Our customers' chip plants move wafers in closed 300 mm pods along ceiling rails. We need an overhead hoist transport vehicle that carries one pod, lowers it to a load port and fetches it again.
We are a precision machine shop building 300 vehicles a year. We have no injection moulding or die casting, and fitters assemble by hand.

1. Pod: 10 kg, 420 × 335 × 338 mm, lifted by its top flange (142 mm square, 35 mm centre hole, SEMI E47.1).
2. Run at 2 m/s or more, and accelerate loaded at 1.8 m/s².
3. If power fails, stop from full speed within 2 m, forks included.
4. Stop within 1 mm of a load port.
5. Lower the pod at least 2.1 m, never slower than 0.7 m/s at full speed. Unpowered, hold twice the hanging load.
6. Before set-down, correct the pod by 25 mm across the rail and 8° in turn, each way.
7. Catch the pod if the grip fails while travelling.
8. Rail: tread centres 238 mm apart, slot 210 mm, side walls 380 mm apart (400 mm from 40 mm above the treads up), roof 183 mm above the treads with magnets along its middle (24 mm pole to pole). Tightest curve radius: 650 mm.
9. Forks: the vehicle picks its branch within 0.7 s. A guide blade stands 137 to 142 mm off centre, 48 to 60 mm above the treads. One tread may be missing for 414 mm.
10. Power: insulated 13 mm feeder cables (10 kHz, 60 A), 138 mm off centre on both sides, 107 and 145 mm above the treads. Draw at most 1.8 kW.
11. Room: 1,050 mm long, 650 mm wide, 1,000 mm down from the roof. Mass without pod: 105 kg at most.
12. ISO class 5 air, 20 to 25 °C.
13. Off the rail, it stands unaided for service.

The designer's answer:

## What the rail and the pod ask for

I budget 80 kg for the vehicle. Adding up the pieces gives about 91 kg, an estimate still to be weighed, so I size for 101 kg with a pod: 101 × 9.81 = 991 N.

Gripper and pod hang with 140 N. The harder case is a snagged pod. Without a limit the hoist drive could give 40 N m at the drum, and the nearly empty reels have a radius of 31.5 mm, so the belts would pull 40 / 0.0315 = 1,270 N.

At a fork, one wheel may lose its tread. The load then rests mostly on a diagonal pair, up to 500 N a wheel.

## Choices weighed

| Choice | Taken | Rejected, and why |
|---|---|---|
| Running gear | Two swivelling bogies, 410 mm apart | Wheels fixed to the body at that spacing would scrub at asin(205/650) = 18.4° in the tightest curve |
| Thrust | Linear motors under the roof magnets | One driven bogie needs 101 × 1.8 = 182 N from half the weight, a friction of 0.37, and its wheels lose their treads at forks |
| Suspension | Three flat belts, each coiling on itself | Ropes on a 60 mm grooved drum take 11 turns for 2.1 m. At 3 mm pitch they walk 33 mm along the drum, up to 14° off line to an idler 68 mm away. Two belts let the pod tip about their line |

## Curves and forks

Each bogie turns on a stainless kingpin in two 6004 bearings, and a pin in an arc slot stops it at ±20°. The kingpin's flange lies under the deck, so the body hangs on steel and not on screws.

The branch rollers are 49 mm across and move 30 mm each way. Thrown out, they cover 143 to 192 mm from the centre and hook the blade. Drawn in, they cover 83 to 132 mm and miss it. The crank rests at dead centre, so side force can't drive it back. Half a turn at 360°/s takes 0.5 s.

Main wheels 410 mm apart can both hang over a 414 mm gap. Auxiliary wheels 646 mm apart, 0.5 mm above the tread, then carry that side. Rollers just under the roof limit rocking.

## Moving, stopping, measuring

The motor teeth end 8 mm under the roof, which keeps the magnets' pull small; the resin face runs 3 mm under it. I expect 110 N from each motor while accelerating: 220 / 101 = 2.2 m/s², or about 1.9 m/s² after drag. Four pickups, one on each side of each bogie, reach round the insulated feeders and take power without contact.

A spring-applied brake sits inside each wheel hub. Four at 2.2 N m on 40 mm radius give 220 N. From 2.5 m/s that is 2.5² / (2 × 2.18) = 1.4 m. The roof magnets lift about 300 N off the wheels, so the tyres must grip at 220 / (991 − 300) = 0.32 on average, and without a pod at 220 / (91 × 9.81 − 300) = 0.37. A wheel over a gap also unloads the one diagonally opposite, so two crossings can lose 4 × 55 N × 0.414 m of braking work, which adds 0.4 m. That leaves about 0.15 m for slipping tyres and for the brakes to close, so the travel drive is capped at 2 m/s until stopping tests allow more: 2² / (2 × 2.18) + 0.4 = 1.3 m, for journeys up to a quarter longer. This cap and the hoist's torque limit are set in the two drives before the first run, and no vehicle is released without both.

A sprung 70 mm wheel turns a 5,000-line encoder: 220 / 5,000 = 0.044 mm a line. In a 650 mm curve it runs 33 mm inside the track and counts 5% short, so a barcode reader corrects it, and each motor has its own Hall switches.

## Holding and placing the pod

A 12 mm deck and two 10 mm legs form a portal round the pod, with 14 mm or more each side over the liners' screw heads. Under the deck hang a side shift of ±30 mm, a turning stage of ±10° on a self-locking worm, and the hoist.

The servo drives the drum through 7 × 1.75. At 3,000 rpm the drum makes 245 rpm, so even nearly empty reels give 0.81 m/s. Conductors in the belts serve the gripper.

The middle idler's 10 mm axle is the stressed piece. A snag right under its belt could put the whole 1,270 N there, 1,796 N on the idler and 1,796 × 230 / 4 = 103 N m in the axle, or 1,050 MPa. The hoist drive is therefore limited to 15 N m at the drum. The belt then pulls 15 / 0.0315 = 476 N in a steady pull, which leaves 394 MPa, and the drive still lifts the load's 5.3 N m. The axle is 17-4PH, which even in the soft H1150 temper yields at about 725 MPa; the 303 of the other shafts, annealed, would yield. The jolt of the moving motor and drum in a snag comes on top, and must be worked out before release.

Two chucks reach 12 mm under the flange and open 8 mm clear of it. A sprung cone finds the flange's hole, and its sensors permit opening only when the gripper is empty or rests on a pod. Two flaps swing in 9 mm under the pod for travel.

## Pieces for 300 vehicles a year

| Pieces | Material | Process and what it asks |
|---|---|---|
| Deck, legs, links, bogie and hoist plates | Aluminium 6061-T6 | Milled from plate; inside corners rounded for the cutter |
| Kingpins, axles, studs | Stainless 303; idler axles 17-4PH | Turned, with plain steps |
| Gears; worm wheel | Steel C45; bronze CuSn12 | Turned and hobbed |
| Tyres | Polyurethane, antistatic | Cast on their hubs |
| Nose guards, shields, trays | Aluminium 5052-H32 | Cut flat, bent with open radii |
| Body and gripper covers | ABS V0 | Vacuum formed with 1° draft, then routed |
| Gear guard | PA12 | Powder printed; no tool |
| Motor primaries | Electrical steel, copper, epoxy | Stacked, wound, potted under vacuum |
| Cone, bushes, belt keepers | Acetal | Turned or milled |

Bought: rotary motors, drives, brakes, bearings, guides, crossed roller ring, slip ring, belts, sensors, contactor and converter.

## Order of assembly

1. Set the kingpins in the deck from below, and bolt on legs and tie bars.
2. Hang the shift and turning stages.
3. Build hoist and gripper on the bench, then hang them.
4. Fit drop guards, drives, pedestals, lower link (its screws also clamp the kingpins), boards and wiring while the body is open; then the covers.
5. Build each bogie apart, lower it on its kingpin and lock it.
6. Add upper link, measuring wheel, linear motors and pickups; close the plugs over the swivels.

## Check against the brief

| Need | Verdict |
|---|---|
| 1 Pod | Met: lips 118 mm apart closed, 158 mm open |
| 2 Speed, acceleration | To be tested; 2.5 m/s, at first capped at 2 m/s, and about 1.9 m/s² expected |
| 3 Stopping | To be tested; from 2 m/s 0.9 m, or 1.3 m at a fork, and from 2.5 m/s 1.4 m, or 1.9 m at a fork, if the tyres grip at 0.32 loaded and 0.37 empty |
| 4 Position | To be tested |
| 5 Hoist | Met: 2.4 m, 0.81 m/s at the slowest. The brake holds 1.3 × 12.25 = 15.9 N m against 140 × 0.038 = 5.3 N m, three times |
| 6 Correction | Met: 30 mm and 10°. Beyond 3° the pod must first hang below the legs |
| 7 Catching | To be tested |
| 8 Rail, curve | Met: wheels 238 mm apart, guide rollers 380 mm over their tyres, 20° of swivel for 18.4° |
| 9 Forks | To be tested: the branch throw, 0.5 s at full motor speed, and crossing the gap |
| 10 Power | To be tested; 280 V × (5.4 + 0.6) A = 1.68 kW for the drives and the converter, which leaves 0.12 kW for pickup losses. If they take more, the drives' current limit must come down |
| 11 Room, mass | Room met: 926 × 568 mm, 903 mm down from the roof. Mass to be tested, about 91 kg |
| 12 Clean air | To be tested: particles, and heating in air of 25 °C |
| 13 Standing | Met on a level floor: four feet on the legs span 476 × 340 mm, round the kingpins and the hoist. The tilt it bears is to be worked out from the weighed centre of mass |

Weak spots still open: the mass is over my own budget, emergency stopping depends on tyre grip, and each bogie's earth brush slides on the rail. If the tyres grip too little, a brake that clamps the rail must be added; if the brushes shed too much, they need a hood with suction. The pickups' inductance is only calculated, so the first one must be measured before its capacitors are fixed.

design.py (build123d, millimetres) builds the pieces and their assembly, and ends with product, the parts list, where each made piece names the folder of its shop programs. Its other words: bodies: what moves as one, the first standing still; joins: how the copies of a body hold; joints: a tree, each at 0 in the pose drawn; stops: copies that meet at the end of a range; loops: pins that close a linkage; couples: gears, screws, belts and cables; rolls: how it runs on the floor; springs: their two ends; cables: drawn only; order: each copy with the way it comes from, and how far; show: about six seconds of the product at work; stands: false if it is held, hung or bolted down; mounted: what a wall, door or bench holds; along: threaded on before the wire is fixed; part_of: the larger machine; carries: the load of its use; yearly: how many are made in a year; spec: the ratings, loads, sizes and flows of such a product; turn: leaves its place by turning; drives: what moves each axis; tools: tool points with their payload; harnesses: wires and cables with their ends, holds and runs, cut to length. Part 1 of 8:

FILE: design.py
"""Overhead hoist vehicle for 300 mm wafer pods.

Two linear-motor bogies run inside a ceiling rail, toward -x. The body hangs under them on two kingpins, and carries
a side shift, a turning stage, a three-belt hoist and the gripper. The rail belongs to the building.
"""

import math
from collections import defaultdict

from build123d import *


def grid(xs, ys):
    return [(x, y) for x in xs for y in ys]


def both(half, middle=0):
    return (middle - half, middle + half)


def polar(radius, angle):
    return (radius * math.cos(math.radians(angle)), radius * math.sin(math.radians(angle)))


def circle(diameter, count, start=0):
    return [polar(diameter / 2, start + 360 * k / count) for k in range(count)]


def row(pitch, count, middle=0):
    return [middle + pitch * (k - (count - 1) / 2) for k in range(count)]


def swung(points, angle):
    c, s = polar(1, angle)
    return [(c * x - s * y, s * x + c * y, *radius) for x, y, *radius in points]


def about(centres, pattern):
    return [(cx + x, cy + y) for cx, cy in centres for x, y in pattern]


def mount_screws(mounts):
    return [spot for x, y, heading, _ in mounts.values() for spot in about([(x, y)], swung([MOUNT_SCREW], heading))]


def tie_holes(ties):
    """A hole on each side of the bundle."""
    return [spot for x, y, heading, bundle in ties for spot in about([(x, y)], swung(grid([0], both(bundle / 2 + TIE_HOLE - 1)), heading))]


# ---------------------------------------------------------------- standard parts
CLEAR = {2.5: 2.9, 3: 3.4, 4: 4.5, 5: 5.5, 6: 6.6}
PITCH = {2.5: 0.45, 3: 0.5, 4: 0.7, 5: 0.8, 6: 1, 10: 1.5}
CAP_HEAD = {2.5: (4.5, 2), 3: (5.5, 2.5), 4: (7, 3), 5: (8.5, 4), 6: (10, 5)}  # across, key
BUTTON_HEAD = {3: (5.7, 2), 4: (7.6, 2.5), 5: (9.5, 3), 6: (10.5, 4)}  # across, key
PAN_HEAD = {3: (5.6, 2.4), 4: (8, 3.1)}  # across, high
WASHER = {3: (3.2, 7, 0.5), 4: (4.3, 9, 0.8), 6: (6.4, 12, 1.6)}  # bore, outside, thick
SLEEVE_D, SLEEVE_HOLE = {3: 4.5, 4: 6, 5: 7}, {3: 4.6, 4: 6.2, 5: 7.1}  # sleeves keep the screws' load off the plastic covers
BEARING = {"626": (6, 19, 6), "F688": (8, 16, 5), "6001": (12, 28, 8), "6002": (15, 32, 9), "6004": (20, 42, 12), "6200": (10, 30, 9)}
CLIP_GROOVE, CLIP_WIDE = 8, 1.05
BEARING_FLANGE = {"F688": (18, 1.1)}  # across, thick
CIRCLIP = {28: (29.4, 1.3, 1.2), 30: (31.4, 1.3, 1.2), 42: (44.5, 1.85, 1.75)}  # DIN 472 by bore: groove, its width, ring's thickness
SEAT_PRESS, JOURNAL_PRESS, JOURNAL_SLIP = 0.02, 0.01, 0.01  # a bearing's ring that turns under its load is pressed (N7 or k5), the other slides (g6 or H7)
MINIATURE_PRESS = 0.005  # a pressed ring of a bearing under 10 bore
PIN_PRESS, SPIGOT_PLAY, COMPOUND_PLAY = 0.02, 0.04, 0.03
# Miniature profile guides by size: rail height, hole pitch, height over the block, block length and width, block screws
GUIDE = {12: (8, 25, 13, 35, 27, grid(both(7.5), both(10))), 15: (10, 40, 16, 43, 32, grid(both(10), both(12.5)))}
GUIDE_TAP_DEEP, SPOT_FACE = {12: 3.5, 15: 4}, 1  # the blocks' M3 holes; the screws of size 12 are sunk so far, and enter 3
# Stepper motors by flange: pilot, screw size, screws
STEPPER = {28: (22, 2.5, grid(both(11.5), both(11.5))), 42: (22, 3, grid(both(15.5), both(15.5)))}
STEPPER_L = {28: 48, 42: 65}
# Their hangers: axis to seat, width, thickness, half the screw spacing
HANGER, HANGER_SEAT, HANGER_SLOT = {28: (27, 32, 8, 10), 42: (38, 44, 10, 14)}, 6.5, 10
GEARMOTOR_D, GEARMOTOR_PILOT, GEARMOTOR_SHAFT, GEARMOTOR_REACH = 32, 16, 6, 22
GEARMOTOR_SCREWS = circle(26, 4, 45)
BOARD_T, STANDOFF_H = 1.6, 8
# Inductive sensors, sold with the face on the side, top or end. Each looks at steel, and is set by swinging it about its screw.
SENSOR_L, SENSOR_W, SENSOR_H, SENSOR_FACE, SENSOR_GAP = 26, 8, 7, 9, 1
SENSOR_ASIDE = SENSOR_W / 2 + SENSOR_GAP
EDGE_TAP_DEEP = 12  # M4 in a plate's edge
# Rubber-lined P-clips (DIN 3016) by bundle: its axis beside the screw and over the seat
P_CLIP, P_CLIP_W, P_CLIP_TAB = {d: (d / 2 + 7, d / 2 + 2) for d in (3, 5, 6, 8, 13)}, 9, 1.2
CLIP_POST_L, STANDOFF_TAP = {"Long": 28, "Short": 12}, {3: 6.5, 4: 9.5}
TIE_BASE_T, TIE_HOLE, LEAD_TIES = 2.5, 4.5, {"Lead tie": 4.7, "Thin lead tie": 2.5}
MOUNT_H, MOUNT_W, MOUNT_SCREW, MOUNT_THREAD = 5, 9, (-9, 0), 6  # a tie mount's saddle, and its screw behind it
# Sockets by their plugs: size along the row and across it, or diameter; depth
SOCKET = {**{f"JST XH {n}": (2.5 * n + 2.6, 6, 5.5) for n in (2, 4, 5)}, **{f"Micro-Fit 2x{n}": (3 * n + 1.2, 7.2, 6.5) for n in (2, 3, 4)},
          **{f"pluggable 5.08 {n}": (5.08 * n + 0.4, 15.4, 8.5) for n in (3, 4, 6)}, "D-sub 9": (18, 9, 6),
          "M12 8": (12, 9.5), "M12 power 6": (12, 9.5)}

# ---------------------------------------------------------------- the pod: 300 mm FOUP with its top handling flange
POD_FLANGE, POD_FLANGE_Z = 142, 360  # square; its underside with the gripper home
POD_HOLE, POD_SHELL = 35, 390  # SEMI E47.1: the flange's centre hole, which widens upward at 45 degrees; the shell's width
PAYLOAD_KG = 10

# ---------------------------------------------------------------- frame
DECK_Z, DECK_T = 638, 12
DECK_TOP = DECK_Z + DECK_T
DECK_NEAR, DECK_FAR = -150, 228
DECK_OUTLINE = [(-255, DECK_NEAR, 8), (340, DECK_NEAR, 20), (422, -132, 8), (428, -66, 8), (458, -66, 8), (458, 102, 8), (428, 102, 8),
                (420, 130, 8), (392, 174, 8), (250, DECK_FAR, 20), (-255, DECK_FAR, 8)]
DECK_PORTS = [(3, 58, 48), (-160, 150, 30), (185, 190, 30), (275, -100, 36), (275, 100, 36), (-165, -115, 30)]  # x, y, diameter
DECK_SPARE_HOLE, BRIDGE_Y, BRIDGE_SCREW_X, BRIDGE_HEAD_DEEP = (-198, 222), 83, 60, 5.5
BRIDGE_W, BRIDGE_H, BRIDGE_T = 12, 14, 2.5  # under the deck, it keeps the middle port's lead off the shift plate
BRIDGE_SCREWS = grid(both(BRIDGE_SCREW_X), [BRIDGE_Y])
DECK_POCKET_H = 7  # from below, between ribs
DECK_POCKETS = (grid(((255, 335), (343, 423)), ((-72, -4), (4, 72))) + grid([(140, 216)], ((-132, -50), (50, 150)))
                + [((-5, 102), (-72, 22)), ((-62, 102), (-138, -82)), ((-48, 76), (126, 206))])
LEG_X, LEG_T, LEG_Z = 228, 10, 7  # inner face
FOOT_Y, FOOT_L = (-135, 165), 40  # off the rail it stands on these, with the covers clear
LEG_MID = LEG_X + LEG_T / 2
LEG_NEAR, LEG_FAR = -206, 236
LEG_SCREW_Y, LEG_DOWEL_Y, LEG_DOWEL, LEG_TAP_DEEP = (-135, -60, 100, 205), (-100, 150), 6, 18
LEG_WINDOWS = grid(((-168, -15), (45, 210)), ((80, 337), (367, 597)))
TIE_W, TIE_H, TIE_TAP_DEEP = 14, 24, 20
TIE_BARS = [(LEG_NEAR + TIE_W / 2, 432), (LEG_NEAR + TIE_W / 2, 580), (DECK_FAR - TIE_W / 2, 432)]  # y, z
TIE_SCREW_X = both(173)
LINER_T, LINER_SCREWS = 1, grid((-180, 206), (60, 352, 610))
BOGIE_X = 205
KINGPINS = grid(both(BOGIE_X), [0])
KINGPIN_D, KINGPIN_FLANGE, KINGPIN_SCREWS = 30, 70, circle(52, 4, 45)
KINGPIN_THREAD, KINGPIN_PITCH, KINGPIN_THREAD_L, KINGPIN_RELIEF, KINGPIN_SPIGOT = 20, 1, 12, 2.5, 12
KINGPIN_SHOULDER, KINGPIN_BORE, KINGPIN_BORE_TOP, KINGPIN_NUT_H = 25, 16, 80, 9.6
PEDESTAL_H, LINK_T = 32, 8
LOWER_LINK_Z, UPPER_LINK_Z = DECK_TOP + PEDESTAL_H, 842
LINK_ARM_X, LINK_ARM_Y = 125, 82  # arms that carry the clips of the pickups' loops
WINDOW_OUT, WINDOW_IN = (65, 103), (52, 90)  # half sizes of the upper link's window frame
SWIVEL, STOP_PIN_R, STOP_PIN_D, STOP_PIN_L = 20, 45, 8, 24  # each way; a curve of 650 radius takes 18.4

# ---------------------------------------------------------------- bogie: x runs from its kingpin toward its nose
BOGIES = {"front": (-1, 9, -37), "rear": (1, 0, 22)}
PLATE_Z, PLATE_T = 778, 12
PLATE_TOP = PLATE_Z + PLATE_T
ARM_Z, ARM_T, ARM_SEAT = 744, 10, 4.5
HOUSING_Z, HOUSING_H, HOUSING_SPIGOT = ARM_Z + ARM_T, 58, 50
HOUSING_SCREWS, PIVOT_BEARINGS = grid(both(25), both(21)), (3, 40)
DOWEL, HOUSING_DOWELS, AXLE_BLOCK_DOWELS = 4, [(27, -11), (-27, 11)], grid(both(7), [0])
WHEEL_D, WHEEL_HUB_D, WHEEL_W, WHEEL_Y, WHEEL_Z = 80, 70, 24, 107, 760  # inner face, axle height
WHEEL_BEARINGS = (0, 12)
AXLE_HEAD, AXLE_HEAD_T, AXLE_WASHER = 14, 2, (5.3, 15, 1.2)
AXLE_BLOCK_Y, AXLE_WEB_Y, AXLE_BLOCK_SCREWS = 89, (97, 105), grid(both(16), [0])  # the branch carriage passes inside the web
AXLE_SCREW_SUNK = 1.5  # the tips end inside the flange, 3.5 over the carriage
ROLLER_X, GUIDE_ROLLER_Y, BRANCH_ROLLER_Y = 80, 162, 137.5
GUIDE_ROLLERS = grid(both(ROLLER_X), both(GUIDE_ROLLER_Y))
BRANCH_ROLLERS = grid(both(ROLLER_X), both(BRANCH_ROLLER_Y))
ROLLER = {"Guide": (56, 45, 11), "Branch": (49, 37, 11), "Gap": (45, 36, 14)}  # tyre, hub, width
STUD_COLLAR, HUB_BACK, ROLLER_RELIEF = 3.5, 7, 3
ECCENTRIC, ECCENTRIC_FLATS, ECCENTRIC_TIP = 0.75, 8, 3  # the guide rollers of one side are set to the rail
CARRIAGE_T, CARRIAGE_BRIDGE_Y = 6, (58, 66)
CARRIAGE_TOP = PLATE_Z - GUIDE[12][2]
BRANCH_RAIL_X, BRANCH_RAIL_L, BRANCH_RAIL_HOLES = 48, 100, row(GUIDE[12][1], 4)
BRANCH_RAIL_SCREWS = grid(both(BRANCH_RAIL_X), BRANCH_RAIL_HOLES)
BRANCH_BLOCK_SCREWS = about(grid(both(BRANCH_RAIL_X), [0]), [(y, x) for x, y in GUIDE[12][5]])
# A fork's guide blade, 5 thick at y 137 to 142, is hooked by a roller thrown out (143 to 192) and missed by one drawn in (83 to 132)
CRANK_X, CRANK_R, CRANK_T, CRANK_PIN = 92, 30, 10, 6
BUFFER_X, BUFFER_SCREW_Y, STOP_SCREW_Y = -73, both(40), 99
BRANCH_SENSORS = grid([BUFFER_X - SENSOR_FACE], both(STOP_SCREW_Y - CRANK_R))  # each looks down on a stop screw's head at the buffer
# At a fork the other track's slot, 210 wide, takes 414 of tread from one side. The auxiliary wheels, 646 apart, then carry that side (205 N each at most),
# so that the branch rollers only steer. A free wheel sinks 0.8; the rail's treads begin again with a ramp of 1.5 in 75.
AUX_X, AUX_Y, AUX_D, AUX_W, AUX_LIFT, AUX_STUD_L = 118, 118, 30, 12, 0.5, 12  # the stud's seat; the wheel, and how far it stands off the tread
AUX_Z, AUX_POST_T, AUX_POST_Y, AUX_SCREW_Y = WHEEL_Z - WHEEL_D / 2 + AUX_LIFT + AUX_D / 2, 16, (82, 106), (88, 100)
# A spring-applied disc brake lies in each wheel's hub. Their 4 x 2.2 N m give 220 N at the treads, which stop 101 kg at 2.2 m/s2
# and ask a friction of 0.32 from the tyres. At each start the motors push against the closed brakes, and the encoder tells if they slip.
BRAKE_D, BRAKE_BORE, BRAKE_MAGNET, BRAKE_DISC_D, BRAKE_PLATE_T, BRAKE_LIFT = 64, 34, 14, 56, 2.5, 0.1  # the lift on each face of the disc
BRAKE_SCREWS, BRAKE_HEAD_DEEP, BRAKE_PILLARS, BRAKE_LEAD = grid(both(24), [0]), 4, circle(60, 3, 90), (0, 26)  # the lead leaves under the axle
BRAKE_DISC_Z, BRAKE_STROKE = BRAKE_MAGNET + BRAKE_PLATE_T + BRAKE_LIFT, 0.6  # the air gap is 0.2 with a new disc, and the rest follows its wear
HUB_WEB, HUB_SQUARE, HUB_CORNERS, HUB_SQUARE_Z = 3, 35, 42, 13  # the square on the hub's boss turns the disc
BRUSH, BRUSH_HOLDER_H, MOTOR_EARTH = (ROLLER_X, WHEEL_Y + WHEEL_W / 2), 8, (45, 20)  # the earth brush's screw; the lug's under the motor base
BRAKE_LEAD_OUT, BRAKE_CLIPS = 6, grid([-ROLLER_X], both(36))  # a stiff sleeve keeps the lead off the tyre
MOTOR_TOP, MOTOR_L, MOTOR_W, MOTOR_H, AIR_GAP = 900, 262, 114, 32, 3
ROOF_Z = MOTOR_TOP + AIR_GAP
MOTOR_Z, BASE_T = MOTOR_TOP - MOTOR_H, 10
BASE_Z = MOTOR_Z - BASE_T
BASE_WING, BASE_NOSE = 75, (186, 43)
STAND_BOLT_X, STAND_Y, STAND_IN = both(55), 66, 60
CORE_W, CORE_H, CORE_YOKE, TOOTH_W, TOOTH_PITCH = 56, 27, 10, 8, 20  # the teeth end 8 under the rail's magnets, which keeps their pull small
TEETH_X = row(TOOTH_PITCH, 12)
CORE_BAR_X, CORE_SCREW_Y, DOVETAIL_W, DOVETAIL_H, DOVETAIL_FLARE = (-90, -10, 70), both(16), 9.5, 5.8, 30
CORE_SCREWS = grid(CORE_BAR_X, CORE_SCREW_Y)
PAPER_T, COIL_H, COIL_FORMER_H = 0.25, 19, 19.75
COIL_Z, COIL_BUILD = CORE_YOKE + PAPER_T, (TOOTH_PITCH - TOOTH_W) / 2 - 0.5
WIRING_Y, MOTOR_LEAD, MOTOR_LEAD_D = (31, 53), (TEETH_X[-2], 12), 5  # the leads leave at this x, z
SWITCH_Y, SWITCH_T = -CORE_W / 2 - COIL_BUILD, 8
# Each motor has its own Hall switches, over one tooth of each phase and under the middle of the rail's magnets
HALL_X, HALL_BOARD_T, HALL_STRIP, HALL_PARTS_H, HALL_LEAD_Y = TEETH_X[2::4], 0.8, 16, 2, -50
HALL_TAB = (both(18, MOTOR_LEAD[0]), (-54, SWITCH_Y - 1))
PICKUP_X, PICKUP_Y, PICKUP_Z = 5, 81, 846  # middle of the shield's back
PICKUP_L, PICKUP_W, PICKUP_H, SHIELD_T = 154, 79, 84, 2
FERRITE_L, FERRITE_BACK, FERRITE_LEG, FERRITE_MID, FERRITE_REACH = 51, 12, 8, 14, 73
FERRITE_X, FORMER_T, PICKUP_COIL_Y, PICKUP_COIL_BUILD = row(FERRITE_L, 3), 0.5, (FERRITE_BACK + 2, FERRITE_BACK + 35), 13
PICKUP_EAR, PICKUP_POST, GLUE_LINE = 93.5, 15, 0.2
PICKUP_SCREWS = grid(both(PICKUP_EAR - PICKUP_POST / 2), both(30))
BRACKET_SCREWS = grid(both(40), [PLATE_TOP + 7 - PICKUP_Z])
CAP_T, COUPLER_X, COUPLER_L, COUPLER_W, COUPLER_SCREWS = 8, 47, 88, 10, both(15)
MARK_X, MARK_L, MARK_SCREWS = -54, 30, both(9)
GAP_X, GAP_Y, GAP_PLAY = 208, 14, 0.2  # 0.4 on loaded tyres: the rollers meet the roof only if the vehicle rocks at a fork
GAP_Z = ROOF_Z - GAP_PLAY - ROLLER["Gap"][0] / 2
EAR_Y, EAR_W, EAR_FOOT, EAR_H, EAR_SCREW_X = 34.5, 17, 8, 24, (158, 180)
GUARD_T, GUARD_Y, GUARD_Z, GUARD_TOP, GUARD_SCREW_X = 2, 79, 762, 865, (159, 169)

# ---------------------------------------------------------------- measuring castor: x runs from its plunger to its wheel
CASTOR_X, CASTOR_ANGLE, CASTOR_SWING, CASTOR_GIVE, TRAIL = -36, -7, 8, 8, 36
MEASURE_D, MEASURE_HUB_D, MEASURE_W = 70, 56, 22
CASTOR_PRESS = 3
MEASURE_Z = ROOF_Z + CASTOR_PRESS - MEASURE_D / 2
POST_H, POST_FOOT, POST_SCREWS, BUSH_COLLAR, PLUNGER_D, CROSS_PIN_Z = 140, 8, circle(39, 4, 45), 2, 12, 728
POST_D, POST_BORE, BUSH_D, BUSH_L, CROSS_PIN = 28, 15, 16, 45, 4
ANVIL_HOLE = 12  # in the post, behind the cross pin: the pin press bears on the plunger itself, and a drift takes the pin out
CASTOR_SPRING = {"wire": 1.6, "outer": 18, "active_coils": 6, "free_length": 40}  # 26 N as fitted
YOKE_Z, YOKE_T, YOKE_BACK_H, CHEEK_Y = 820, 10, 52, (-26, -13)
ENCODER_Y, ENCODER_D, ENCODER_L, ENCODER_SCREW_X = -39, 56, 38, both(23)
SHELF_Y, SHELF_TOP, SHELF_T, SHELF_SCREW_X = 13, 879, 3, (16, 50)
POLE_BOARD, POLE_SCREWS, POLE_SPACER = ((-16, 61), (12.5, 69)), grid((-7, 53), [53]), 5
POLE_TOOLING_HOLES = about(POLE_SCREWS, [(0, 7)])
POLE_PITCH, POLE_CONNECTOR = 24, (30, 65.5)  # ten of the rail's magnets lie over twelve teeth

# ---------------------------------------------------------------- side shift and turning stage
SHIFT, SHIFT_LEAD, SHIFT_T, HOIST_TOP = 30, 4, 10, 568
SHIFT_RAIL_X, SHIFT_RAIL_L, SHIFT_RAIL_HOLES = 120, 240, row(GUIDE[15][1], 6)
SHIFT_RAIL_SCREWS = grid(both(SHIFT_RAIL_X), SHIFT_RAIL_HOLES)
SHIFT_BLOCKS = grid(both(SHIFT_RAIL_X), both(65))
SHIFT_BLOCK_SCREWS = about(SHIFT_BLOCKS, [(y, x) for x, y in GUIDE[15][5]])
SHIFT_Z = DECK_Z - GUIDE[15][2] - SHIFT_T
BALL_SCREW_X, BALL_SCREW_Z, SHIFT_LUG = -166, DECK_Z - HANGER[42][0], 18
BALL_NUT_SCREWS = grid(both(11), both(10))
SHIFT_HANGER_Y = SHIFT_LUG + SHIFT
SHIFT_HANGER_SCREWS = grid(both(HANGER[42][3], BALL_SCREW_X), both(SHIFT_HANGER_Y + HANGER[42][2] / 2))
TURN, RING_BORE, RING_SPLIT, RING_D, RING_H = 10, 35, 64, 95, 15
RING_OUTER_SCREWS, RING_INNER_SCREWS = circle(83, 8, 22.5), circle(45, 8, 22.5)
MODULE, WORM_WHEEL_TEETH, WORM_D, WORM_L, GEAR_W = 1.5, 80, 21, 30, 10
WORM_Y, WORM_Z, WORM_HANGER_X = -(MODULE * WORM_WHEEL_TEETH + WORM_D) / 2, SHIFT_Z - HANGER[28][0], 40
WORM_HANGER_SCREWS = grid(both(WORM_HANGER_X + HANGER[28][2] / 2), both(HANGER[28][3], WORM_Y))
WORM_NECK, WORM_SET_Z, WORM_BACKLASH, BACKLASH = 14, WORM_HANGER_X - 7, 0.15, 0.08
WORM_CHAMFER = 3.5  # both ends, to below the root, so that the thread runs out blunt
WORM_WHEEL_HUB_D, WORM_WHEEL_BORE, WORM_WHEEL_HUB = 58, 32, (HOIST_TOP - WORM_Z, SHIFT_Z - RING_H - WORM_Z)
WEB_HOLE_D, WORM_WHEEL_HOLES, DRUM_GEAR_HOLES = 20, circle(86, 8), circle(66, 6, 30)
TURN_STOP_R, TURN_STOP_D, BELOW_LEGS = 80, 10, 420  # a pod has room for 3 degrees between the legs; the turn is made with it lowered so far
SHIFT_SENSOR = (-SHIFT_RAIL_X - GUIDE[15][4] / 2 - SENSOR_ASIDE, 112)  # sees a guide block
TURN_SENSOR = (SENSOR_FACE, TURN_STOP_R + TURN_STOP_D / 2 + SENSOR_ASIDE)  # sees the stop post

# ---------------------------------------------------------------- hoist
STROKE, HOIST_T, HOIST_X, HOIST_Y = 2400, 10, (-165, 103), 115
HOIST_FLOOR_Z, HOIST_FLOOR_T, DRUM_Z = 446, 6, 506
HOIST_SCREW_X, HOIST_TAP_DEEP = (-150, -35, 90), 14
DRUM_FLOAT = 0.4  # the outer rings of the drum's bearings slide in their seats, with this end play
DRUM_SHAFT_D, REEL_D, REEL_CORE, REEL_HUB, REEL_SET_Z, BELT_PACK, BELT_W, BELT_CORDS = 20, 84, 60, 36, 15, 76, 12, 5
BELT_PER_DEGREE = 0.6  # the mean: it falls from 0.66 to 0.55 as the reel empties
BELT_T, BELT_PIN, BELT_PIN_X, BELT_LEAD_X, BELT_LEAD_HOLE, REEL_PORTS = 0.6, 6, -22.5, -28.5, 3, grid([-12], both(20))
BELT_EYE = BELT_PIN + 2 * BELT_T
BELT_TURNS, BELT_EXIT_R, MIDDLE_PHASE = 13, 4, -114  # the middle belt leaves its reel further round, and is pinned so much further round: all three wind alike
SLIP_RING_Y, SLIP_RING_D, SLIP_RING_L, SLIP_COLLAR, SLIP_ROTOR_D = 43, 54, 24, 7, 32
STAY_T, STAY_GAP, STAY_FEET, TORQUE_PIN_D, TORQUE_PIN_R = 4, 2, grid(both(10), [12]), 5, 22
IDLER_D, IDLER_Z, IDLER_AXLE_D = 36, 526, 10
IDLER_TUBE, IDLER_TUBE_WALL, IDLER_SPACERS = 13, 1.4, {"Short": 18, "Half": 110, "Long": 175}
BELTS = [(-135, 0), (68, -92), (68, 92)]  # idler x, belt y
CORD_D = BELT_W / BELT_CORDS
IDLER_R = (IDLER_D + CORD_D) / 2
FALLS = [(x + math.copysign(IDLER_R, x), y) for x, y in BELTS]
DRUM_TEETH, PINION_TEETH, GEAR_HUB, GEAR_HUB_D, HOIST_MOTOR_L = 70, 40, 8, 32, 205
HOIST_MOTOR_X, HOIST_MOTOR_SCREWS, HOIST_MOTOR_SHAFT = -MODULE * (DRUM_TEETH + PINION_TEETH) / 2, circle(52, 4, 45), 14
GEAR_Y = HOIST_Y + HOIST_T + 2
GEAR_GUARD_SCREWS = [(-128, -14), (68, -14)]
KEEPER_SCREWS, TOP_KEEPERS, FLOOR_KEEPERS = grid(both(8), [0]), [(0, 0), *BELTS], [(0, y) for _, y in BELTS[1:]]
KEEPER_HEAD_DEEP = 4  # in the top plate, which passes 3 under the turn motor
CUSHIONS, CUSHION_H = grid((-120, 30), both(92)), 9
# Two pins of the gripper dock in the hoist's floor. Each passes a sensor: the long one 48 before the cushions touch, the short one 5 before.
DOCK_PINS, DOCK_PIN_D, DOCK_TIP = {"Long": ((-140, -55), 126), "Short": ((57, -92), 83)}, 12, (4, 10)  # place, length; the tip's diameter and length
DOCKS = [spot for spot, _ in DOCK_PINS.values()]
DOCK_BORE, DOCK_BUSH_D, DOCK_MOUTH, DOCK_COLLAR = 12.5, 18, 22, (26, 8)
DOCK_SENSORS = about(DOCKS, [(-SENSOR_FACE, DOCK_PIN_D / 2 + SENSOR_ASIDE)])

# ---------------------------------------------------------------- gripper
GRIP_Z, GRIP_T, GRIP_HALF, GRIP_COVER_H, GRIP_WALL = 376, 8, (165, 115), 59, 2
GRIP_TOP = GRIP_Z + GRIP_T
GRIP_RAIL_Y, GRIP_RAIL_L, GRIP_RAIL_HOLES, GRIP_BLOCK_X = 45, 130, row(GUIDE[12][1], 5), 26
GRIP_RAIL_SCREWS = grid(GRIP_RAIL_HOLES, both(GRIP_RAIL_Y))
CHUCK_Z, CHUCK_T, CHUCK_W, CHUCK_OVERLAP, CHUCK_TRAVEL = GRIP_TOP + GUIDE[12][2], 6, 120, 12, 20
CHUCK_WEB, CHUCK_HEEL, CHUCK_RELIEF = POD_FLANGE / 2 + 2, 9, 40  # the cone's collar rises through the relief
CHUCK_SCREWS = about(grid([GRIP_BLOCK_X], both(GRIP_RAIL_Y)), GUIDE[12][5])
GRIP_SCREW_Z, GRIP_LEAD, GRIP_NUT_X, GRIP_NUT_SCREWS, GRIP_HANGER_X = GRIP_TOP + HANGER[28][0], 2, 30, grid([0], both(9)), 104
GRIP_NUT_H = 2 * (GRIP_SCREW_Z - CHUCK_Z - CHUCK_T)
GRIP_HANGER_SCREWS = grid(both(GRIP_HANGER_X + HANGER[28][2] / 2), both(HANGER[28][3]))
CONE_STEM, CONE_SEAT = 10, 18
CONE_HANG, CONE_TRAVEL = 5, 11  # the cone's lift by a pod that hangs in the chucks, and by one that the gripper rests on
CONE_NECK_D, CONE_NECK_H, CONE_COLLAR_D, CONE_COLLAR_H, CONE_PIN = 14, SENSOR_H + SENSOR_GAP, 36, 10, 3
CONE_PIN_Z, SEATED_STANDOFF = CONE_NECK_H / 2, CONE_COLLAR_H + CONE_TRAVEL + SENSOR_GAP
CONE_SPRING = {"wire": 0.8, "outer": 14, "active_coils": 4, "free_length": 26}  # 3 N as fitted, 7 N on a pod
ANCHOR_X, ANCHOR_Y, ANCHOR_H, ANCHOR_FLOOR, ANCHOR_THREAD = (-8, 15), (-12, BELT_W / 2 + 0.3), 33, 12.5, 8
ANCHOR_COVER_T, ANCHOR_SCREWS = 1.5, grid((-4.5, 11.5), [27])
WEDGE_R, WEDGE_Z, WEDGE_ANGLE, BELT_TAIL_X = 3.5, 18.5, 12, 18  # its round end, and that end's height in the anchor
ANCHOR_LIFT, ANCHOR_STUD_L, NUT_H = 10, 40, 5.2  # two nuts set each anchor's stud 4 up or down, to level the gripper
CHUCK_FLAG, CHUCK_FLAG_DEEP = (CHUCK_WEB + CHUCK_T / 2, GRIP_TOP + SENSOR_H / 2 - CHUCK_Z), 12  # x, z of the screw whose head the sensors see
EMPTY_SENSOR, SEATED_SENSOR = grid([0], both((CONE_COLLAR_D - SENSOR_W) / 2 + SENSOR_FACE))
CHUCK_SENSORS = grid((CHUCK_FLAG[0] - SENSOR_FACE, CHUCK_FLAG[0] + CHUCK_TRAVEL + SENSOR_FACE), [-CHUCK_W / 2 - 3 - SENSOR_ASIDE])  # closed, open
GRIP_SENSORS = [*CHUCK_SENSORS[::-1], SEATED_SENSOR, EMPTY_SENSOR]
GRIP_COVER_SCREW_X, GRIP_COVER_EDGE = both(70), 5  # the screws' height over the cover's rim

# ---------------------------------------------------------------- drop guards and what else the legs hold
DROP_Y, DROP_Z, DROP_BLOCK, DROP_BEARINGS = -50, 28, (42, 56, 54), (2, 18)
DROP_X = LEG_X + LEG_T + DROP_BLOCK[0] / 2
DROP_BLOCK_SCREWS, DROP_LID_SCREWS, DROP_LID_T = grid(both(22), (15, 36)), grid(both(14), both(22)), 5
DROP_ARM_L, DROP_ARM_W, DROP_ARM_T, DROP_FLANGE, DROP_ARM_SCREWS = 120, (-18, 110), 8, 7, circle(18, 3)  # closed, each lies under the pod from y -68 to 60
DROP_SWING, DROP_STOP_R, DROP_STOP_DEEP, DROP_RIM = 90, 21, 8, 18
SWAY_PAD_D, SWAY_PAD_H, SWAY_PLAY = 20, 30, 2
SWAY_PAD = (DROP_X - POD_SHELL / 2 - SWAY_PLAY - SWAY_PAD_D / 2, 58)  # on the arm; closed, it stands beside the pod's foot
DROP_SENSOR_X, DROP_SENSOR_Y = 12, (DROP_BLOCK[1] + SENSOR_H) / 2
DROP_FLAGS = [(DROP_SENSOR_Y, -DROP_SENSOR_X), (-DROP_SENSOR_X, DROP_SENSOR_Y)]  # screw heads: one sensor sees the arm open, the other closed
DROP_CLIP_Z, DROP_SENSOR_Z = 30, PAN_HEAD[4][1] - DROP_FLANGE + SENSOR_GAP + SENSOR_L / 2
DROP_NOTCHES = [((DROP_Y - 22, DROP_Y + 168), DROP_Z - 2), ((4, 42), DROP_Z + SWAY_PAD_H - 3)]  # y, top: for the arm, for its pad
DROP_SET_Z = 43
DRIVE_Y, DRIVE_Z, DRIVE_SCREWS, DRIVE_FOOT = 15, 480, grid([0], both(82)), 4
SCANNER_X, SCANNER_Y, SCANNER_Z, SCANNER_SHELF_T, SCANNER_SCREWS = -368, 15, 120, 3, grid(both(20), both(20))
SCANNER_SHELF_SCREWS = grid(both(18, SCANNER_Y), [SCANNER_Z + 25])
PANE_HALF, PANE_Z = (105, 18), SCANNER_Z + 52

# ---------------------------------------------------------------- covers
WALL, COVER_PLAY, RIM_Z, SEAM_Z, SEAM, FOOT_R = 3, 1, 700, 600, 1.5, 35
SOLE_Z, FOOT_NOTCH_X, FOOT_NOTCHES = LEG_Z - COVER_PLAY - WALL, LEG_X + LEG_T + 2, [both(FOOT_L / 2 + 8, y) for y in FOOT_Y]
DRAFT = 1  # all are formed in hollow tools
LEAN = math.tan(math.radians(DRAFT))
BODY_FRONT, BODY_REAR, BODY_NEAR, BODY_FAR = -406, 480, LEG_NEAR - WALL - COVER_PLAY, LEG_FAR + WALL + COVER_PLAY
BODY_OUTLINE = [(BODY_FRONT, -166, 65), (-268, BODY_NEAR, 45), (260, BODY_NEAR, 45), (BODY_REAR, -127, 65),
                (BODY_REAR, 151, 65), (248, BODY_FAR, 45), (-244, BODY_FAR, 45), (BODY_FRONT, 188, 65)]
RIM_OPENING = [(-391, -155, 50), (-266, -195, 30), (257, -195, 30), (465, -117, 50), (465, 140, 50), (338, 189, 20),
               (232, 189, 20), (194, 224, 25), (-242, 224, 30), (-391, 177, 50)]
TAPER_Z, TAPER_REAR = 380, 400  # under this height the rear cover draws in to this x
LEDGE, RIM_HOLE = (258, 204, 660), (223, 220)
LEG_COVER_X, LEG_COVER_SCREW_Z, UPPER_COVER_SCREW_Z = 221, (70, 220, 375), 630
VENTS = grid(row(60, 3, DRIVE_Y), row(14, 8, DRIVE_Z))
PANEL_X, PANEL_Y, PANEL_Z, PANEL_FLANGE, PANEL_NOTCH = (-219, 246), -216, 400, 18, (-65, 46)
PANEL_SCREWS = grid(TIE_SCREW_X, [z for y, z in TIE_BARS if y < 0])
STOP_BUTTON, LAMPS = (-110, 450), grid(row(30, 3, 110), [450])  # x, z on the controller cover
LID_TOP, POD_Z, POD_Y = 670, 400, 335
LID_SCREWS, LID_SLOT = grid(both(173), [290]), (0, 311, 40, 16)
POD_TOP = LID_TOP - WALL
POD_ARM_T, POD_ARM_SCREW_X, BACKPLATE_T = 12, both(9), 3
POD_ARM_SEAT, POD_SLEEVE = WALL + 1.2, 3.5  # inside the drafted wall
POD_ARM_Z = (POD_Z + POD_ARM_SEAT + POD_ARM_T / 2, POD_TOP - POD_ARM_SEAT - POD_ARM_T / 2)
CABLE_SLOT, CABLE_SLOTS = (76, 14), grid(both(66), [DECK_Z - 10])
POD_ARM_SCREWS = grid([x + dx for x, _ in LID_SCREWS for dx in POD_ARM_SCREW_X], POD_ARM_Z)
# The look-down sensor and the optical link look through the controller cover's floor, on the aisle's side. A pod that is shifted and turned reaches y 230
LOOK_DOWN_X, OPTICAL_LINK_X, BAR_SENSOR_Y, BAR_SENSOR_Z, SENSOR_LEDGE_X = 32, -32, 262, 428, 60
BAR_SENSOR_SCREWS, BAR_SENSOR_H, BAR_SENSOR_BACK, BAR_SENSOR_EYE, SIGHT_HOLE_D = grid(both(20), [0]), 20, 12, 3, 25
BAR_SENSORS = grid((LOOK_DOWN_X, OPTICAL_LINK_X), [BAR_SENSOR_Y])
SIGHT_HOLES = about(BAR_SENSORS, [(0, BAR_SENSOR_EYE - BODY_FAR)])
SENSOR_LEDGE_SCREWS = about(about(BAR_SENSORS, [(0, -DECK_FAR)]), BAR_SENSOR_SCREWS)
BACKPLATE_SCREWS = grid(TIE_SCREW_X, [TIE_BARS[2][1]]) + grid(row(140, 3), [DECK_Z + DECK_T / 2])

# ---------------------------------------------------------------- equipment on the deck
CONTACTOR, CONTACTOR_FLANGE, CONTACTOR_EARS = (-4, 127, 682), 16, grid(both(40), [14])
CONTACTOR_FEET, PILLAR_L, PILLAR_THREAD = grid(both(22), [-14]), 75, 10
CONTACTOR_HEAD, CONTACTOR_STUDS, CONTACTOR_SEAT, CONTACTOR_END = (29, 79, 20), grid(both(12.5), [8]), 81, CONTACTOR_FLANGE + PILLAR_L
STUD_COVER_T = 1.5
TERMINALS, TERMINAL_SEAT, TERMINAL_H = (-97, 166), 24, 34
TERMINAL_POLES = row(17, 4, -2)
TERMINAL_SCREWS, TERMINAL_FEET, TERMINAL_COVER_SCREWS = grid(both(12.5), TERMINAL_POLES), grid([0], both(45.5)), [(20, 45), (-20, -45)]
LUG_REACH, LUG_AXIS, LUG_T = 21, 3.4, 0.8
CONVERTER, CONVERTER_H, CONVERTER_FEET = (121, 195), 34, grid(both(30), [-30])
MODEM, MODEM_H, MODEM_FEET = (347, 151), 40, grid([-49], both(10))
RESISTOR, RESISTOR_H, RESISTOR_FEET = (443, 18), 40, grid([0], both(72))
TRAY_T, TRAY_SCREWS = 2, grid((-125, 125), [-142])
TIE_X, TIE_Y, TIE_LANES = (-66, 1, 71), -168, {"wires": (-7, 4.2), "bus": (0, 5.8), "link": (7, 7.4)}  # three bundles lie side by side in each: place and size
READER, READER_H, READER_SCREWS = (3, -196), 34, grid(both(26), [3.5])
MESH_X, MESH_Y, MESH_Z, MESH_T, MESH_PITCH, MESH_HOLE = (294, 429), (-140, 126), 706, 1.5, 4.5, 2.5
MESH_COLUMNS, SHROUD_X, SHROUD_Y, SHROUD_H, SHROUD_T = 24, (296, 424), (-131, 118), 46, 1  # the leads pass a gap of 10 under the cover
MESH_SCREWS, SHROUD_RELIEF = grid((328, 413), (-124, 111)), 4
# Boards: middle, half sizes; their screws stand BOARD_EDGE inside the corners
BOARD_EDGE = 5
BOARDS = {"Interface": ((20, -108), (98, 25)), "Relay": ((108, 122), (24, 35)), "Power": ((360, -6), (60, 110)),
          "Controller": ((-100, 535), (90, 85)), "Axis": ((100, 535), (90, 85)), "Gripper": ((-45, 88), (58, 21))}
POWER_MID_SCREW_Y = both(42.5)
PLUG_X, PLUG_Y = row(24, 7, 22), -124
BOARD_SUPPORTS = {"Interface": grid(both(36, PLUG_X[3]), [-112]), "Controller": [(-100, 495)], "Axis": [(100, 495)]}  # they take the push on the plugs
# On the power board, from its middle: connectors for the four pickups, the DC link and the converter; the heat sink's face
POWER_CONNECTOR_X = -52
PICKUP_INLET_Y, LINK_OUTLET_Y, CONVERTER_OUTLET_Y, STATUS_CONNECTOR = row(30, 4, -42.5), 64, 88, (34, 102)
SINK, SINK_H, SINK_BASE, SINK_DEEP, SINK_FINS, SINK_FIN_T, PAD_T = (12, 33), 34, 7, 20, row(9, 8), 2, 0.25
SINK_FEET, SINK_SCREWS, PACKAGE_T, PACKAGE_LEGS = grid(both(28), [SINK_BASE / 2]), grid(both(9), [16]), 5, 2.4
EARTH_STUD = (-60, 134)
# Each bogie's earth lead, on the deck and on its plate; its brush's lead, under the plate
BOND_STUDS, BOGIE_EARTH, BRUSH_EARTH = {"front": (14, 28), "rear": (246, 128)}, (-62, 0), (140, 60)
# Crimp connectors on the boards: place, ways. On each board, unlike pin-outs have unlike numbers of ways
SOCKETS = {"Interface": {"Dock sensors": (-68, -106, 4), "Front brake 1": (-66, -92, 2), "Front brake 2": (-58, -92, 2), "Front mark": (-46, -92, 3),
                         "Controller": (-8, -93, 5), "Rear mark": (46, -92, 3), "Rear brake 1": (58, -92, 2), "Rear brake 2": (66, -92, 2),
                         "Relay board": (74, -94, 6)},
           "Controller": {"Drives": (-80, 595, 7), "Modem": (-67, 595, 6), "Interface": (-55, 595, 5), "Axis board": (-25, 590, 9),
                          "Stop button": (STOP_BUTTON[0], 475, 4), "Optical link": (-96, 575, 20)},
           "Axis": {"Controller": (25, 590, 9), "Slip ring": (42, 590, 7), "Shift motor": (56, 590, 8), "Turn motor": (70, 590, 8), "Relay board": (86, 590, 6),
                    "Shift home": (34, 560, 3), "Turn home": (98, 590, 3), **{f"Lamp {k + 1}": (x, 475, 2) for k, (x, _) in enumerate(LAMPS)}},
           "Gripper": {**{f"Belt {k + 1}": (x, 77, ways) for k, (x, ways) in enumerate(zip(row(10, 3, -74), (2, 4, 5)))},
                       **{f"Sensor {k + 1}": (x, 75, 3) for k, x in enumerate(row(-8, 4, -26))}, "Grip motor": (-2, 88, 8)}}
RELAY_PLUGS = grid([95], (101, 115, 129, 143))
SUPPLY_PINS, SUPPLY_PIN_HOLE = about(RELAY_PLUGS[-1:], grid(row(3.96, 3), [0.55])), 1.7  # the last plug brings the converter's 6 A

# ---------------------------------------------------------------- what holds the wiring
LEAD_TIE_Z, CONVERTER_TIE = 822, (140, 186)  # ties on bases: on the pickup brackets' edges; on the converter
YOKE_TIES, SHELF_TIE = grid([78.5], (-6.5, 15.5)), (33, 840)  # on the castor's head

# Screwed tie mounts, and ties through two holes: place, heading and size of the bundle
DECK_MOUNTS = {"near feeder": (-130, -15, 90, 4), "far feeder": (-135, 58, 0, 4), "rear feeder": (232, -72, 0, 4), "plus wire": (-110, 100, 150, 2),
               "power 1": (-35, 72, 0, 6), "power 2": (55, 70, 0, 6), "power 3": (150, 50, 0, 6), "power 4": (235, 48, 0, 6), "inlets": (268, 8, -90, 6),
               "travel": (218, 86, 15, 18), "feedback 1": (100, -52, -25, 9), "feedback 2": (215, -92, 0, 9),
               "link, front": (-246, -55, -80, 7), "link, corner": (-205, -138, -35, 7), "link, rear": (212, -114, 15, 7),
               "hoist feed 1": (-200, 128, 45, 4), "hoist feed 2": (-238, 60, 50, 4), "drive net 1": (-200, 178, -8, 4), "drive net 2": (-249, 80, -90, 4),
               "converter feed": (228, 148, 120, 4), "modem link": (250, 172, 160, 4),
               "supply 1": (74, 92, 90, 3), "supply 2": (76, 0, 90, 3), "interface link": (3, 18, 90, 7), "dock": (-138, -110, 180, 3)}
UNDER_DECK_MOUNTS = {"controller slot": (-66, 211, -90, 7), "shift slot": (36, 211, -90, 6), "stage slot": (94, 211, -90, 8), "shift": (-78, 160, 0, 6),
                     "interface link, under": (-14, 119, 120, 6), "drive net, under": (-112, 190, 15, 4), "modem slot": (-8, 215, 0, 4),
                     "stage": (140, 160, 150, 8), "modem, under": (130, 196, 180, 4), "dock, under": (-212, -70, -90, 3),
                     "travel, under": (345, 92, 0, 16), "feedback, under": (345, -86, 0, 9), "link, under": (345, -104, 0, 7)}
LEG_MOUNTS = {"leg 1": (-188, 620, 90, 4), "leg 2": (-184, 480, 90, 4), "leg 3": (-160, 352, 0, 4), "leg 4": (-25, 352, 0, 4), "leg 5": (5, 272, 90, 4),
              "leg 6": (5, 172, -90, 4)}  # y, z
STAGE_MOUNTS, BOGIE_MOUNTS = {"turn": (91, 68, 0, 7)}, {"cross tie": (58, 0, 90, 4)}
GRIP_MOUNTS = {"gripper 1": (118, -78, 180, 3), "gripper 2": (25, -76, 180, 3), "gripper 3": (-60, -76, 180, 4), "gripper 4": (-122, -35, 90, 4),
               "gripper 5": (-122, 40, 90, 4), "gripper 6": (122, 70, 180, 4), "gripper 7": (50, 72, 180, 4)}
LINK_TIE, TRAY_TIES = (LINK_ARM_X, 56, 0, 13), [(x, TIE_Y + 1, 0, 20) for x in both(120)]
TRUNK_TIES, LOOM_TIE = [(62, y, 0, 13) for y in both(46)], (-90, 0, 0, 5)  # on a bogie plate, which serves at both ends
EDGE_TIE_HOLES = grid([-102], both(50))  # these ties go round its edge
FLOOR_TIES = [(-20, -66, 0, 2), (-150, -30, 0, 2)]  # on the hoist's floor
# P-clips at the ends of the moving loops: their screws, with heading and size on the lower link
LINK_CLIPS = {"rear travel loop, link": (LINK_ARM_X, 8.5, 0, 13), "front travel loop, link": (12, 69, 186, 13),
              **{f"{end} loom, link": (72 * side, -58, 90 * side, 6) for end, (side, *_) in BOGIES.items()},
              **{f"{end} {flank} pickup clip": (LINK_ARM_X * side, y, 180 * (y < 0), 5) for end, (side, *_) in BOGIES.items() for flank, y in zip(("near", "far"), both(74.5))}}
LOOP_POSTS, STAGE_CLIP, STAGE_POST, RESISTOR_CLIP = grid([-55], both(34)), (128, 0), (196, 42), (430, 45)
HOIST_FLOOR_CLIP, HOIST_LOOP_CLIP = (94, SLIP_RING_Y + SLIP_RING_L / 2 - P_CLIP[5][0]), (-190, 60)
HOIST_POST, POD_POST, POD_TIE = (33, 556), (0, 528), (0, 606, 90, 3)  # y, z on the front leg; x, z on the backplate
LINER_PORT, LINER_SLOT = (-52, HOIST_POST[1] + P_CLIP[13][0]), (56, 26)  # the hoist's cables pass the front leg here
EDGE_STRIPS = {"Long": (SHROUD_T, 220), "Short": (SHROUD_T, 40), "Cover": (MESH_T, 220)}  # sheet, length
POWER_LEADS_Y, STATUS_LEAD_X = -6, 394  # where wires pass between the power shroud's walls and its cover


# ================================================================ features, for use inside BuildPart
UP, DOWN, FAR, NEAR, RIGHT, LEFT = (0, 0, 1), (0, 0, -1), (0, 1, 0), (0, -1, 0), (1, 0, 0), (-1, 0, 0)
CENTRE, ORIGIN = [(0, 0)], (0, 0, 0)
CUT = Mode.SUBTRACT
# The sockets of bought units: plug, middle of the mouth, way out, row of pins
DRIVE_TOP, DRIVE_FRONT = -75, 130
OUTLETS = {
    "Shift motor case": {"motor": ("Micro-Fit 2x4", (0, 0, -STEPPER_L[42]), DOWN, FAR)},
    "Turn motor case": {"motor": ("Micro-Fit 2x4", (0, 14, -38), FAR, UP)},
    "Grip motor case": {"motor": ("Micro-Fit 2x4", (0, -14, -38), NEAR, UP)},
    "Gear motor case": {"motor": ("JST XH 5", (1 - GEARMOTOR_D / 2, 0, -38), LEFT, UP)},
    "Hoist motor case": {"power": ("M12 power 6", (-30, 18, -150), LEFT, UP), "encoder": ("M12 8", (-26, 0, -193), LEFT, UP)},
    "Converter": {"input": ("pluggable 5.08 3", (44, 12, CONVERTER_H / 2), RIGHT, UP)},
    "Modem": {"couplers": ("Micro-Fit 2x4", (-43, -8, 28), LEFT, UP), "host": ("Micro-Fit 2x2", (-43, 8, 28), LEFT, UP), "status": ("JST XH 2", (43, 0, 30), RIGHT, FAR)},
    "Barcode reader": {"reader": ("JST XH 4", (31, 3.5, 22), RIGHT, UP)},
    "Obstacle scanner": {"scanner": ("Micro-Fit 2x2", (25, 0, 20), RIGHT, FAR)},
    "Hoist servo drive": {name: (plug, (x, DRIVE_TOP, z), NEAR, UP) for name, plug, x, z in (
        ("supply", "pluggable 5.08 3", 12, 54), ("bus in", "Micro-Fit 2x2", 12, 76), ("bus out", "Micro-Fit 2x2", 12, 94), ("link", "pluggable 5.08 3", 12, 117),
        ("motor", "pluggable 5.08 6", -12, 68), ("encoder", "M12 8", -12, 108))},
    "Travel servo drive": {name: (plug, (x, y, DRIVE_FRONT), UP, FAR) for name, plug, x, y in (
        ("front halls", "Micro-Fit 2x4", 24, 56), ("rear halls", "Micro-Fit 2x4", 24, 32), ("front phases", "pluggable 5.08 4", 24, 2), ("rear phases", "pluggable 5.08 4", 24, -30),
        ("resistor", "pluggable 5.08 4", 0, 50), ("bus", "Micro-Fit 2x2", -24, 56), ("poles", "Micro-Fit 2x3", -24, 36), ("encoder", "D-sub 9", -24, 6),
        ("supply", "pluggable 5.08 3", -24, -34))},
}


def outline(points):
    """A sketch through corners (x, y) or (x, y, radius)."""
    with BuildSketch() as sketch:
        Polygon(*[p[:2] for p in points], align=None)
        for x, y, *radius in points:
            if radius:
                fillet(sketch.vertices().sort_by_distance((x, y, 0))[0], radius[0])
    return sketch.sketch


def rectangle(xs, ys, *radius):
    return [(xs[0], ys[0], *radius), (xs[1], ys[0], *radius), (xs[1], ys[1], *radius), (xs[0], ys[1], *radius)]


def mirrored_y(half):
    """Closes an outline that is given on one side of the x axis."""
    return half + [(x, -y, *r) for x, y, *r in reversed(half)]


def mirrored_x(half):
    return half + [(-x, y, *r) for x, y, *r in reversed(half)]


def inset(points, by, closed=True):
    """The line through the corners, moved to its left; radii follow."""
    spots, moved = [Vector(*p[:2]) for p in points], []
    for k, (here, (_, _, *radius)) in enumerate(zip(spots, points)):
        come, go = (here - spots[k - 1]).normalized(), (spots[(k + 1) % len(spots)] - here).normalized()
        if not closed:
            come, go = go if k == 0 else come, come if k == len(spots) - 1 else go
        corner = here + Vector(UP).cross(come + go) * (by / (1 + come.dot(go)))
        moved.append((corner.X, corner.Y, *[r - by * math.copysign(1, come.cross(go).Z) for r in radius]))
    return moved


def bent(points, thickness):
    """The section of a sheet that lies to the left of the line."""
    return points + inset(points, thickness, closed=False)[::-1]


def push(sketch, span, axis="Z", mode=Mode.ADD):
    """Extrudes a sketch over a span. Its coordinates are y, z along X; x, z along Y; x, y along Z."""
    start, end = sorted(span)
    plane, way = {"X": (Plane.YZ.offset(start), RIGHT), "Y": (Plane.XZ.offset(-start), FAR), "Z": (Plane.XY.offset(start), UP)}[axis]
    extrude(plane * sketch, end - start, dir=way, mode=mode)


def prism(points, span, axis="Z", mode=Mode.ADD):
    push(outline(points), span, axis, mode)


def drafted(points, span, level):
    """A prism that narrows upward, and has this outline at the level."""
    extrude(Pos(0, 0, span[0]) * outline(inset(points, (span[0] - level) * LEAN)), span[1] - span[0], dir=UP, taper=DRAFT)


def block(xs, ys, zs, radius=None, mode=Mode.ADD):
    prism(rectangle(xs, ys, *[radius] * bool(radius)), zs, mode=mode)


def rod(diameter, span, at=CENTRE, axis="Z", mode=Mode.ADD):
    with BuildSketch() as sketch:
        with Locations(*at):
            Circle(diameter / 2)
    push(sketch.sketch, span, axis, mode)


def holes(diameter, span, at=CENTRE, axis="Z"):
    rod(diameter, span, at, axis, CUT)


def slots(length, width, span, at=CENTRE, axis="Z", angle=0, mode=CUT):
    with BuildSketch() as sketch:
        with Locations(*at):
            SlotOverall(length, width, rotation=angle)
    push(sketch.sketch, span, axis, mode)


def hexagon(flats, span, mode=Mode.ADD):
    prism(circle(flats / math.cos(math.radians(30)), 6), span, mode=mode)


def turned(profile, mode=Mode.ADD):
    """Revolves corners (radius, z) about z."""
    revolve(Plane.XZ * outline(profile), Axis.Z, mode=mode)


def sockets(unit):
    """The recesses that a bought unit's plugs go into."""
    for kind, at, out, along in OUTLETS[unit].values():
        if kind in SOCKET:
            *across, deep = SOCKET[kind]
            with BuildSketch() as mouth:
                if across[1:]:
                    Rectangle(*across)
                else:
                    Circle(across[0] / 2)
                    Circle(across[0] / 3, mode=CUT)
            extrude(Plane(at, along, out) * mouth.sketch, -deep, mode=CUT)


def stepped(start, *steps, lead=0.4):
    """A shaft along z from start, in steps (diameter, up to z), with a lead-in at both ends."""
    profile, z = [], start
    for diameter, end in steps:
        profile += [(diameter / 2, z), (diameter / 2, end)]
        z = end
    first, last = profile[0][0], profile[-1][0]
    turned([(0, start), (first - lead, start), (first, start + lead), *profile[1:-1], (last, z - lead), (last - lead, z), (0, z)])


def bored(start, *steps, lead=0.3):
    """A bore through, along z from start, in steps (diameter, up to z), with a lead-in at both mouths."""
    profile, z = [], start
    for diameter, end in steps:
        profile += [(diameter / 2, z), (diameter / 2, end)]
        z = end
    first, last = profile[0][0], profile[-1][0]
    turned([(0, start), (first + lead, start), (first, start + lead), *profile[1:-1], (last, z - lead), (last + lead, z), (0, z)], CUT)


def bearing_seat(number):
    bore, outside, _ = BEARING[number]
    return outside - (SEAT_PRESS if bore >= 10 else MINIATURE_PRESS)


def journal(number):
    bore = BEARING[number][0]
    return bore + (JOURNAL_PRESS if bore >= 10 else MINIATURE_PRESS)


def bore_for_pair(number, levels, top):
    """One bore for two bearings and their spacer, between a lip and a circlip."""
    _, outside, width = BEARING[number]
    groove, wide, _ = CIRCLIP[outside]
    holes(outside - 4, (0, top))
    holes(bearing_seat(number), (levels[0], top))
    holes(groove, (levels[1] + width, levels[1] + width + wide))


def dowel_pair(diameter, span, at):
    """A reamed hole for the first dowel, and a slot that points to it for the second."""
    (x0, y0), (x1, y1) = at
    holes(diameter, span, at[:1])
    slots(diameter + 1.5, diameter, span, at[1:], angle=math.degrees(math.atan2(y1 - y0, x1 - x0)))


def stop_slot(pin, centre, radius, toward, swing, thickness):
    """An arc whose ends stop a pin so many degrees to each side."""
    with BuildSketch() as sketch:
        with BuildLine(mode=Mode.PRIVATE):
            arc = CenterArc(centre, radius, toward - swing, 2 * swing)
        SlotArc(arc, pin + 0.4)
    push(sketch.sketch, (0, thickness), mode=CUT)


def rims(part, diameter):
    """The round edges of about this diameter, from the lowest up."""
    return part.edges().filter_by(GeomType.CIRCLE).filter_by(lambda edge: abs(2 * edge.radius - diameter) < 0.1).sort_by(Axis.Z)


def d_shaft(diameter, span, mode=Mode.ADD):
    """A motor shaft with its flat toward -x, or the broached hole for it."""
    with BuildSketch() as sketch:
        Circle(diameter / 2)
        with Locations((-diameter / 2, 0)):
            Rectangle(1, diameter, mode=CUT)
    push(sketch.sketch, span, mode=mode)
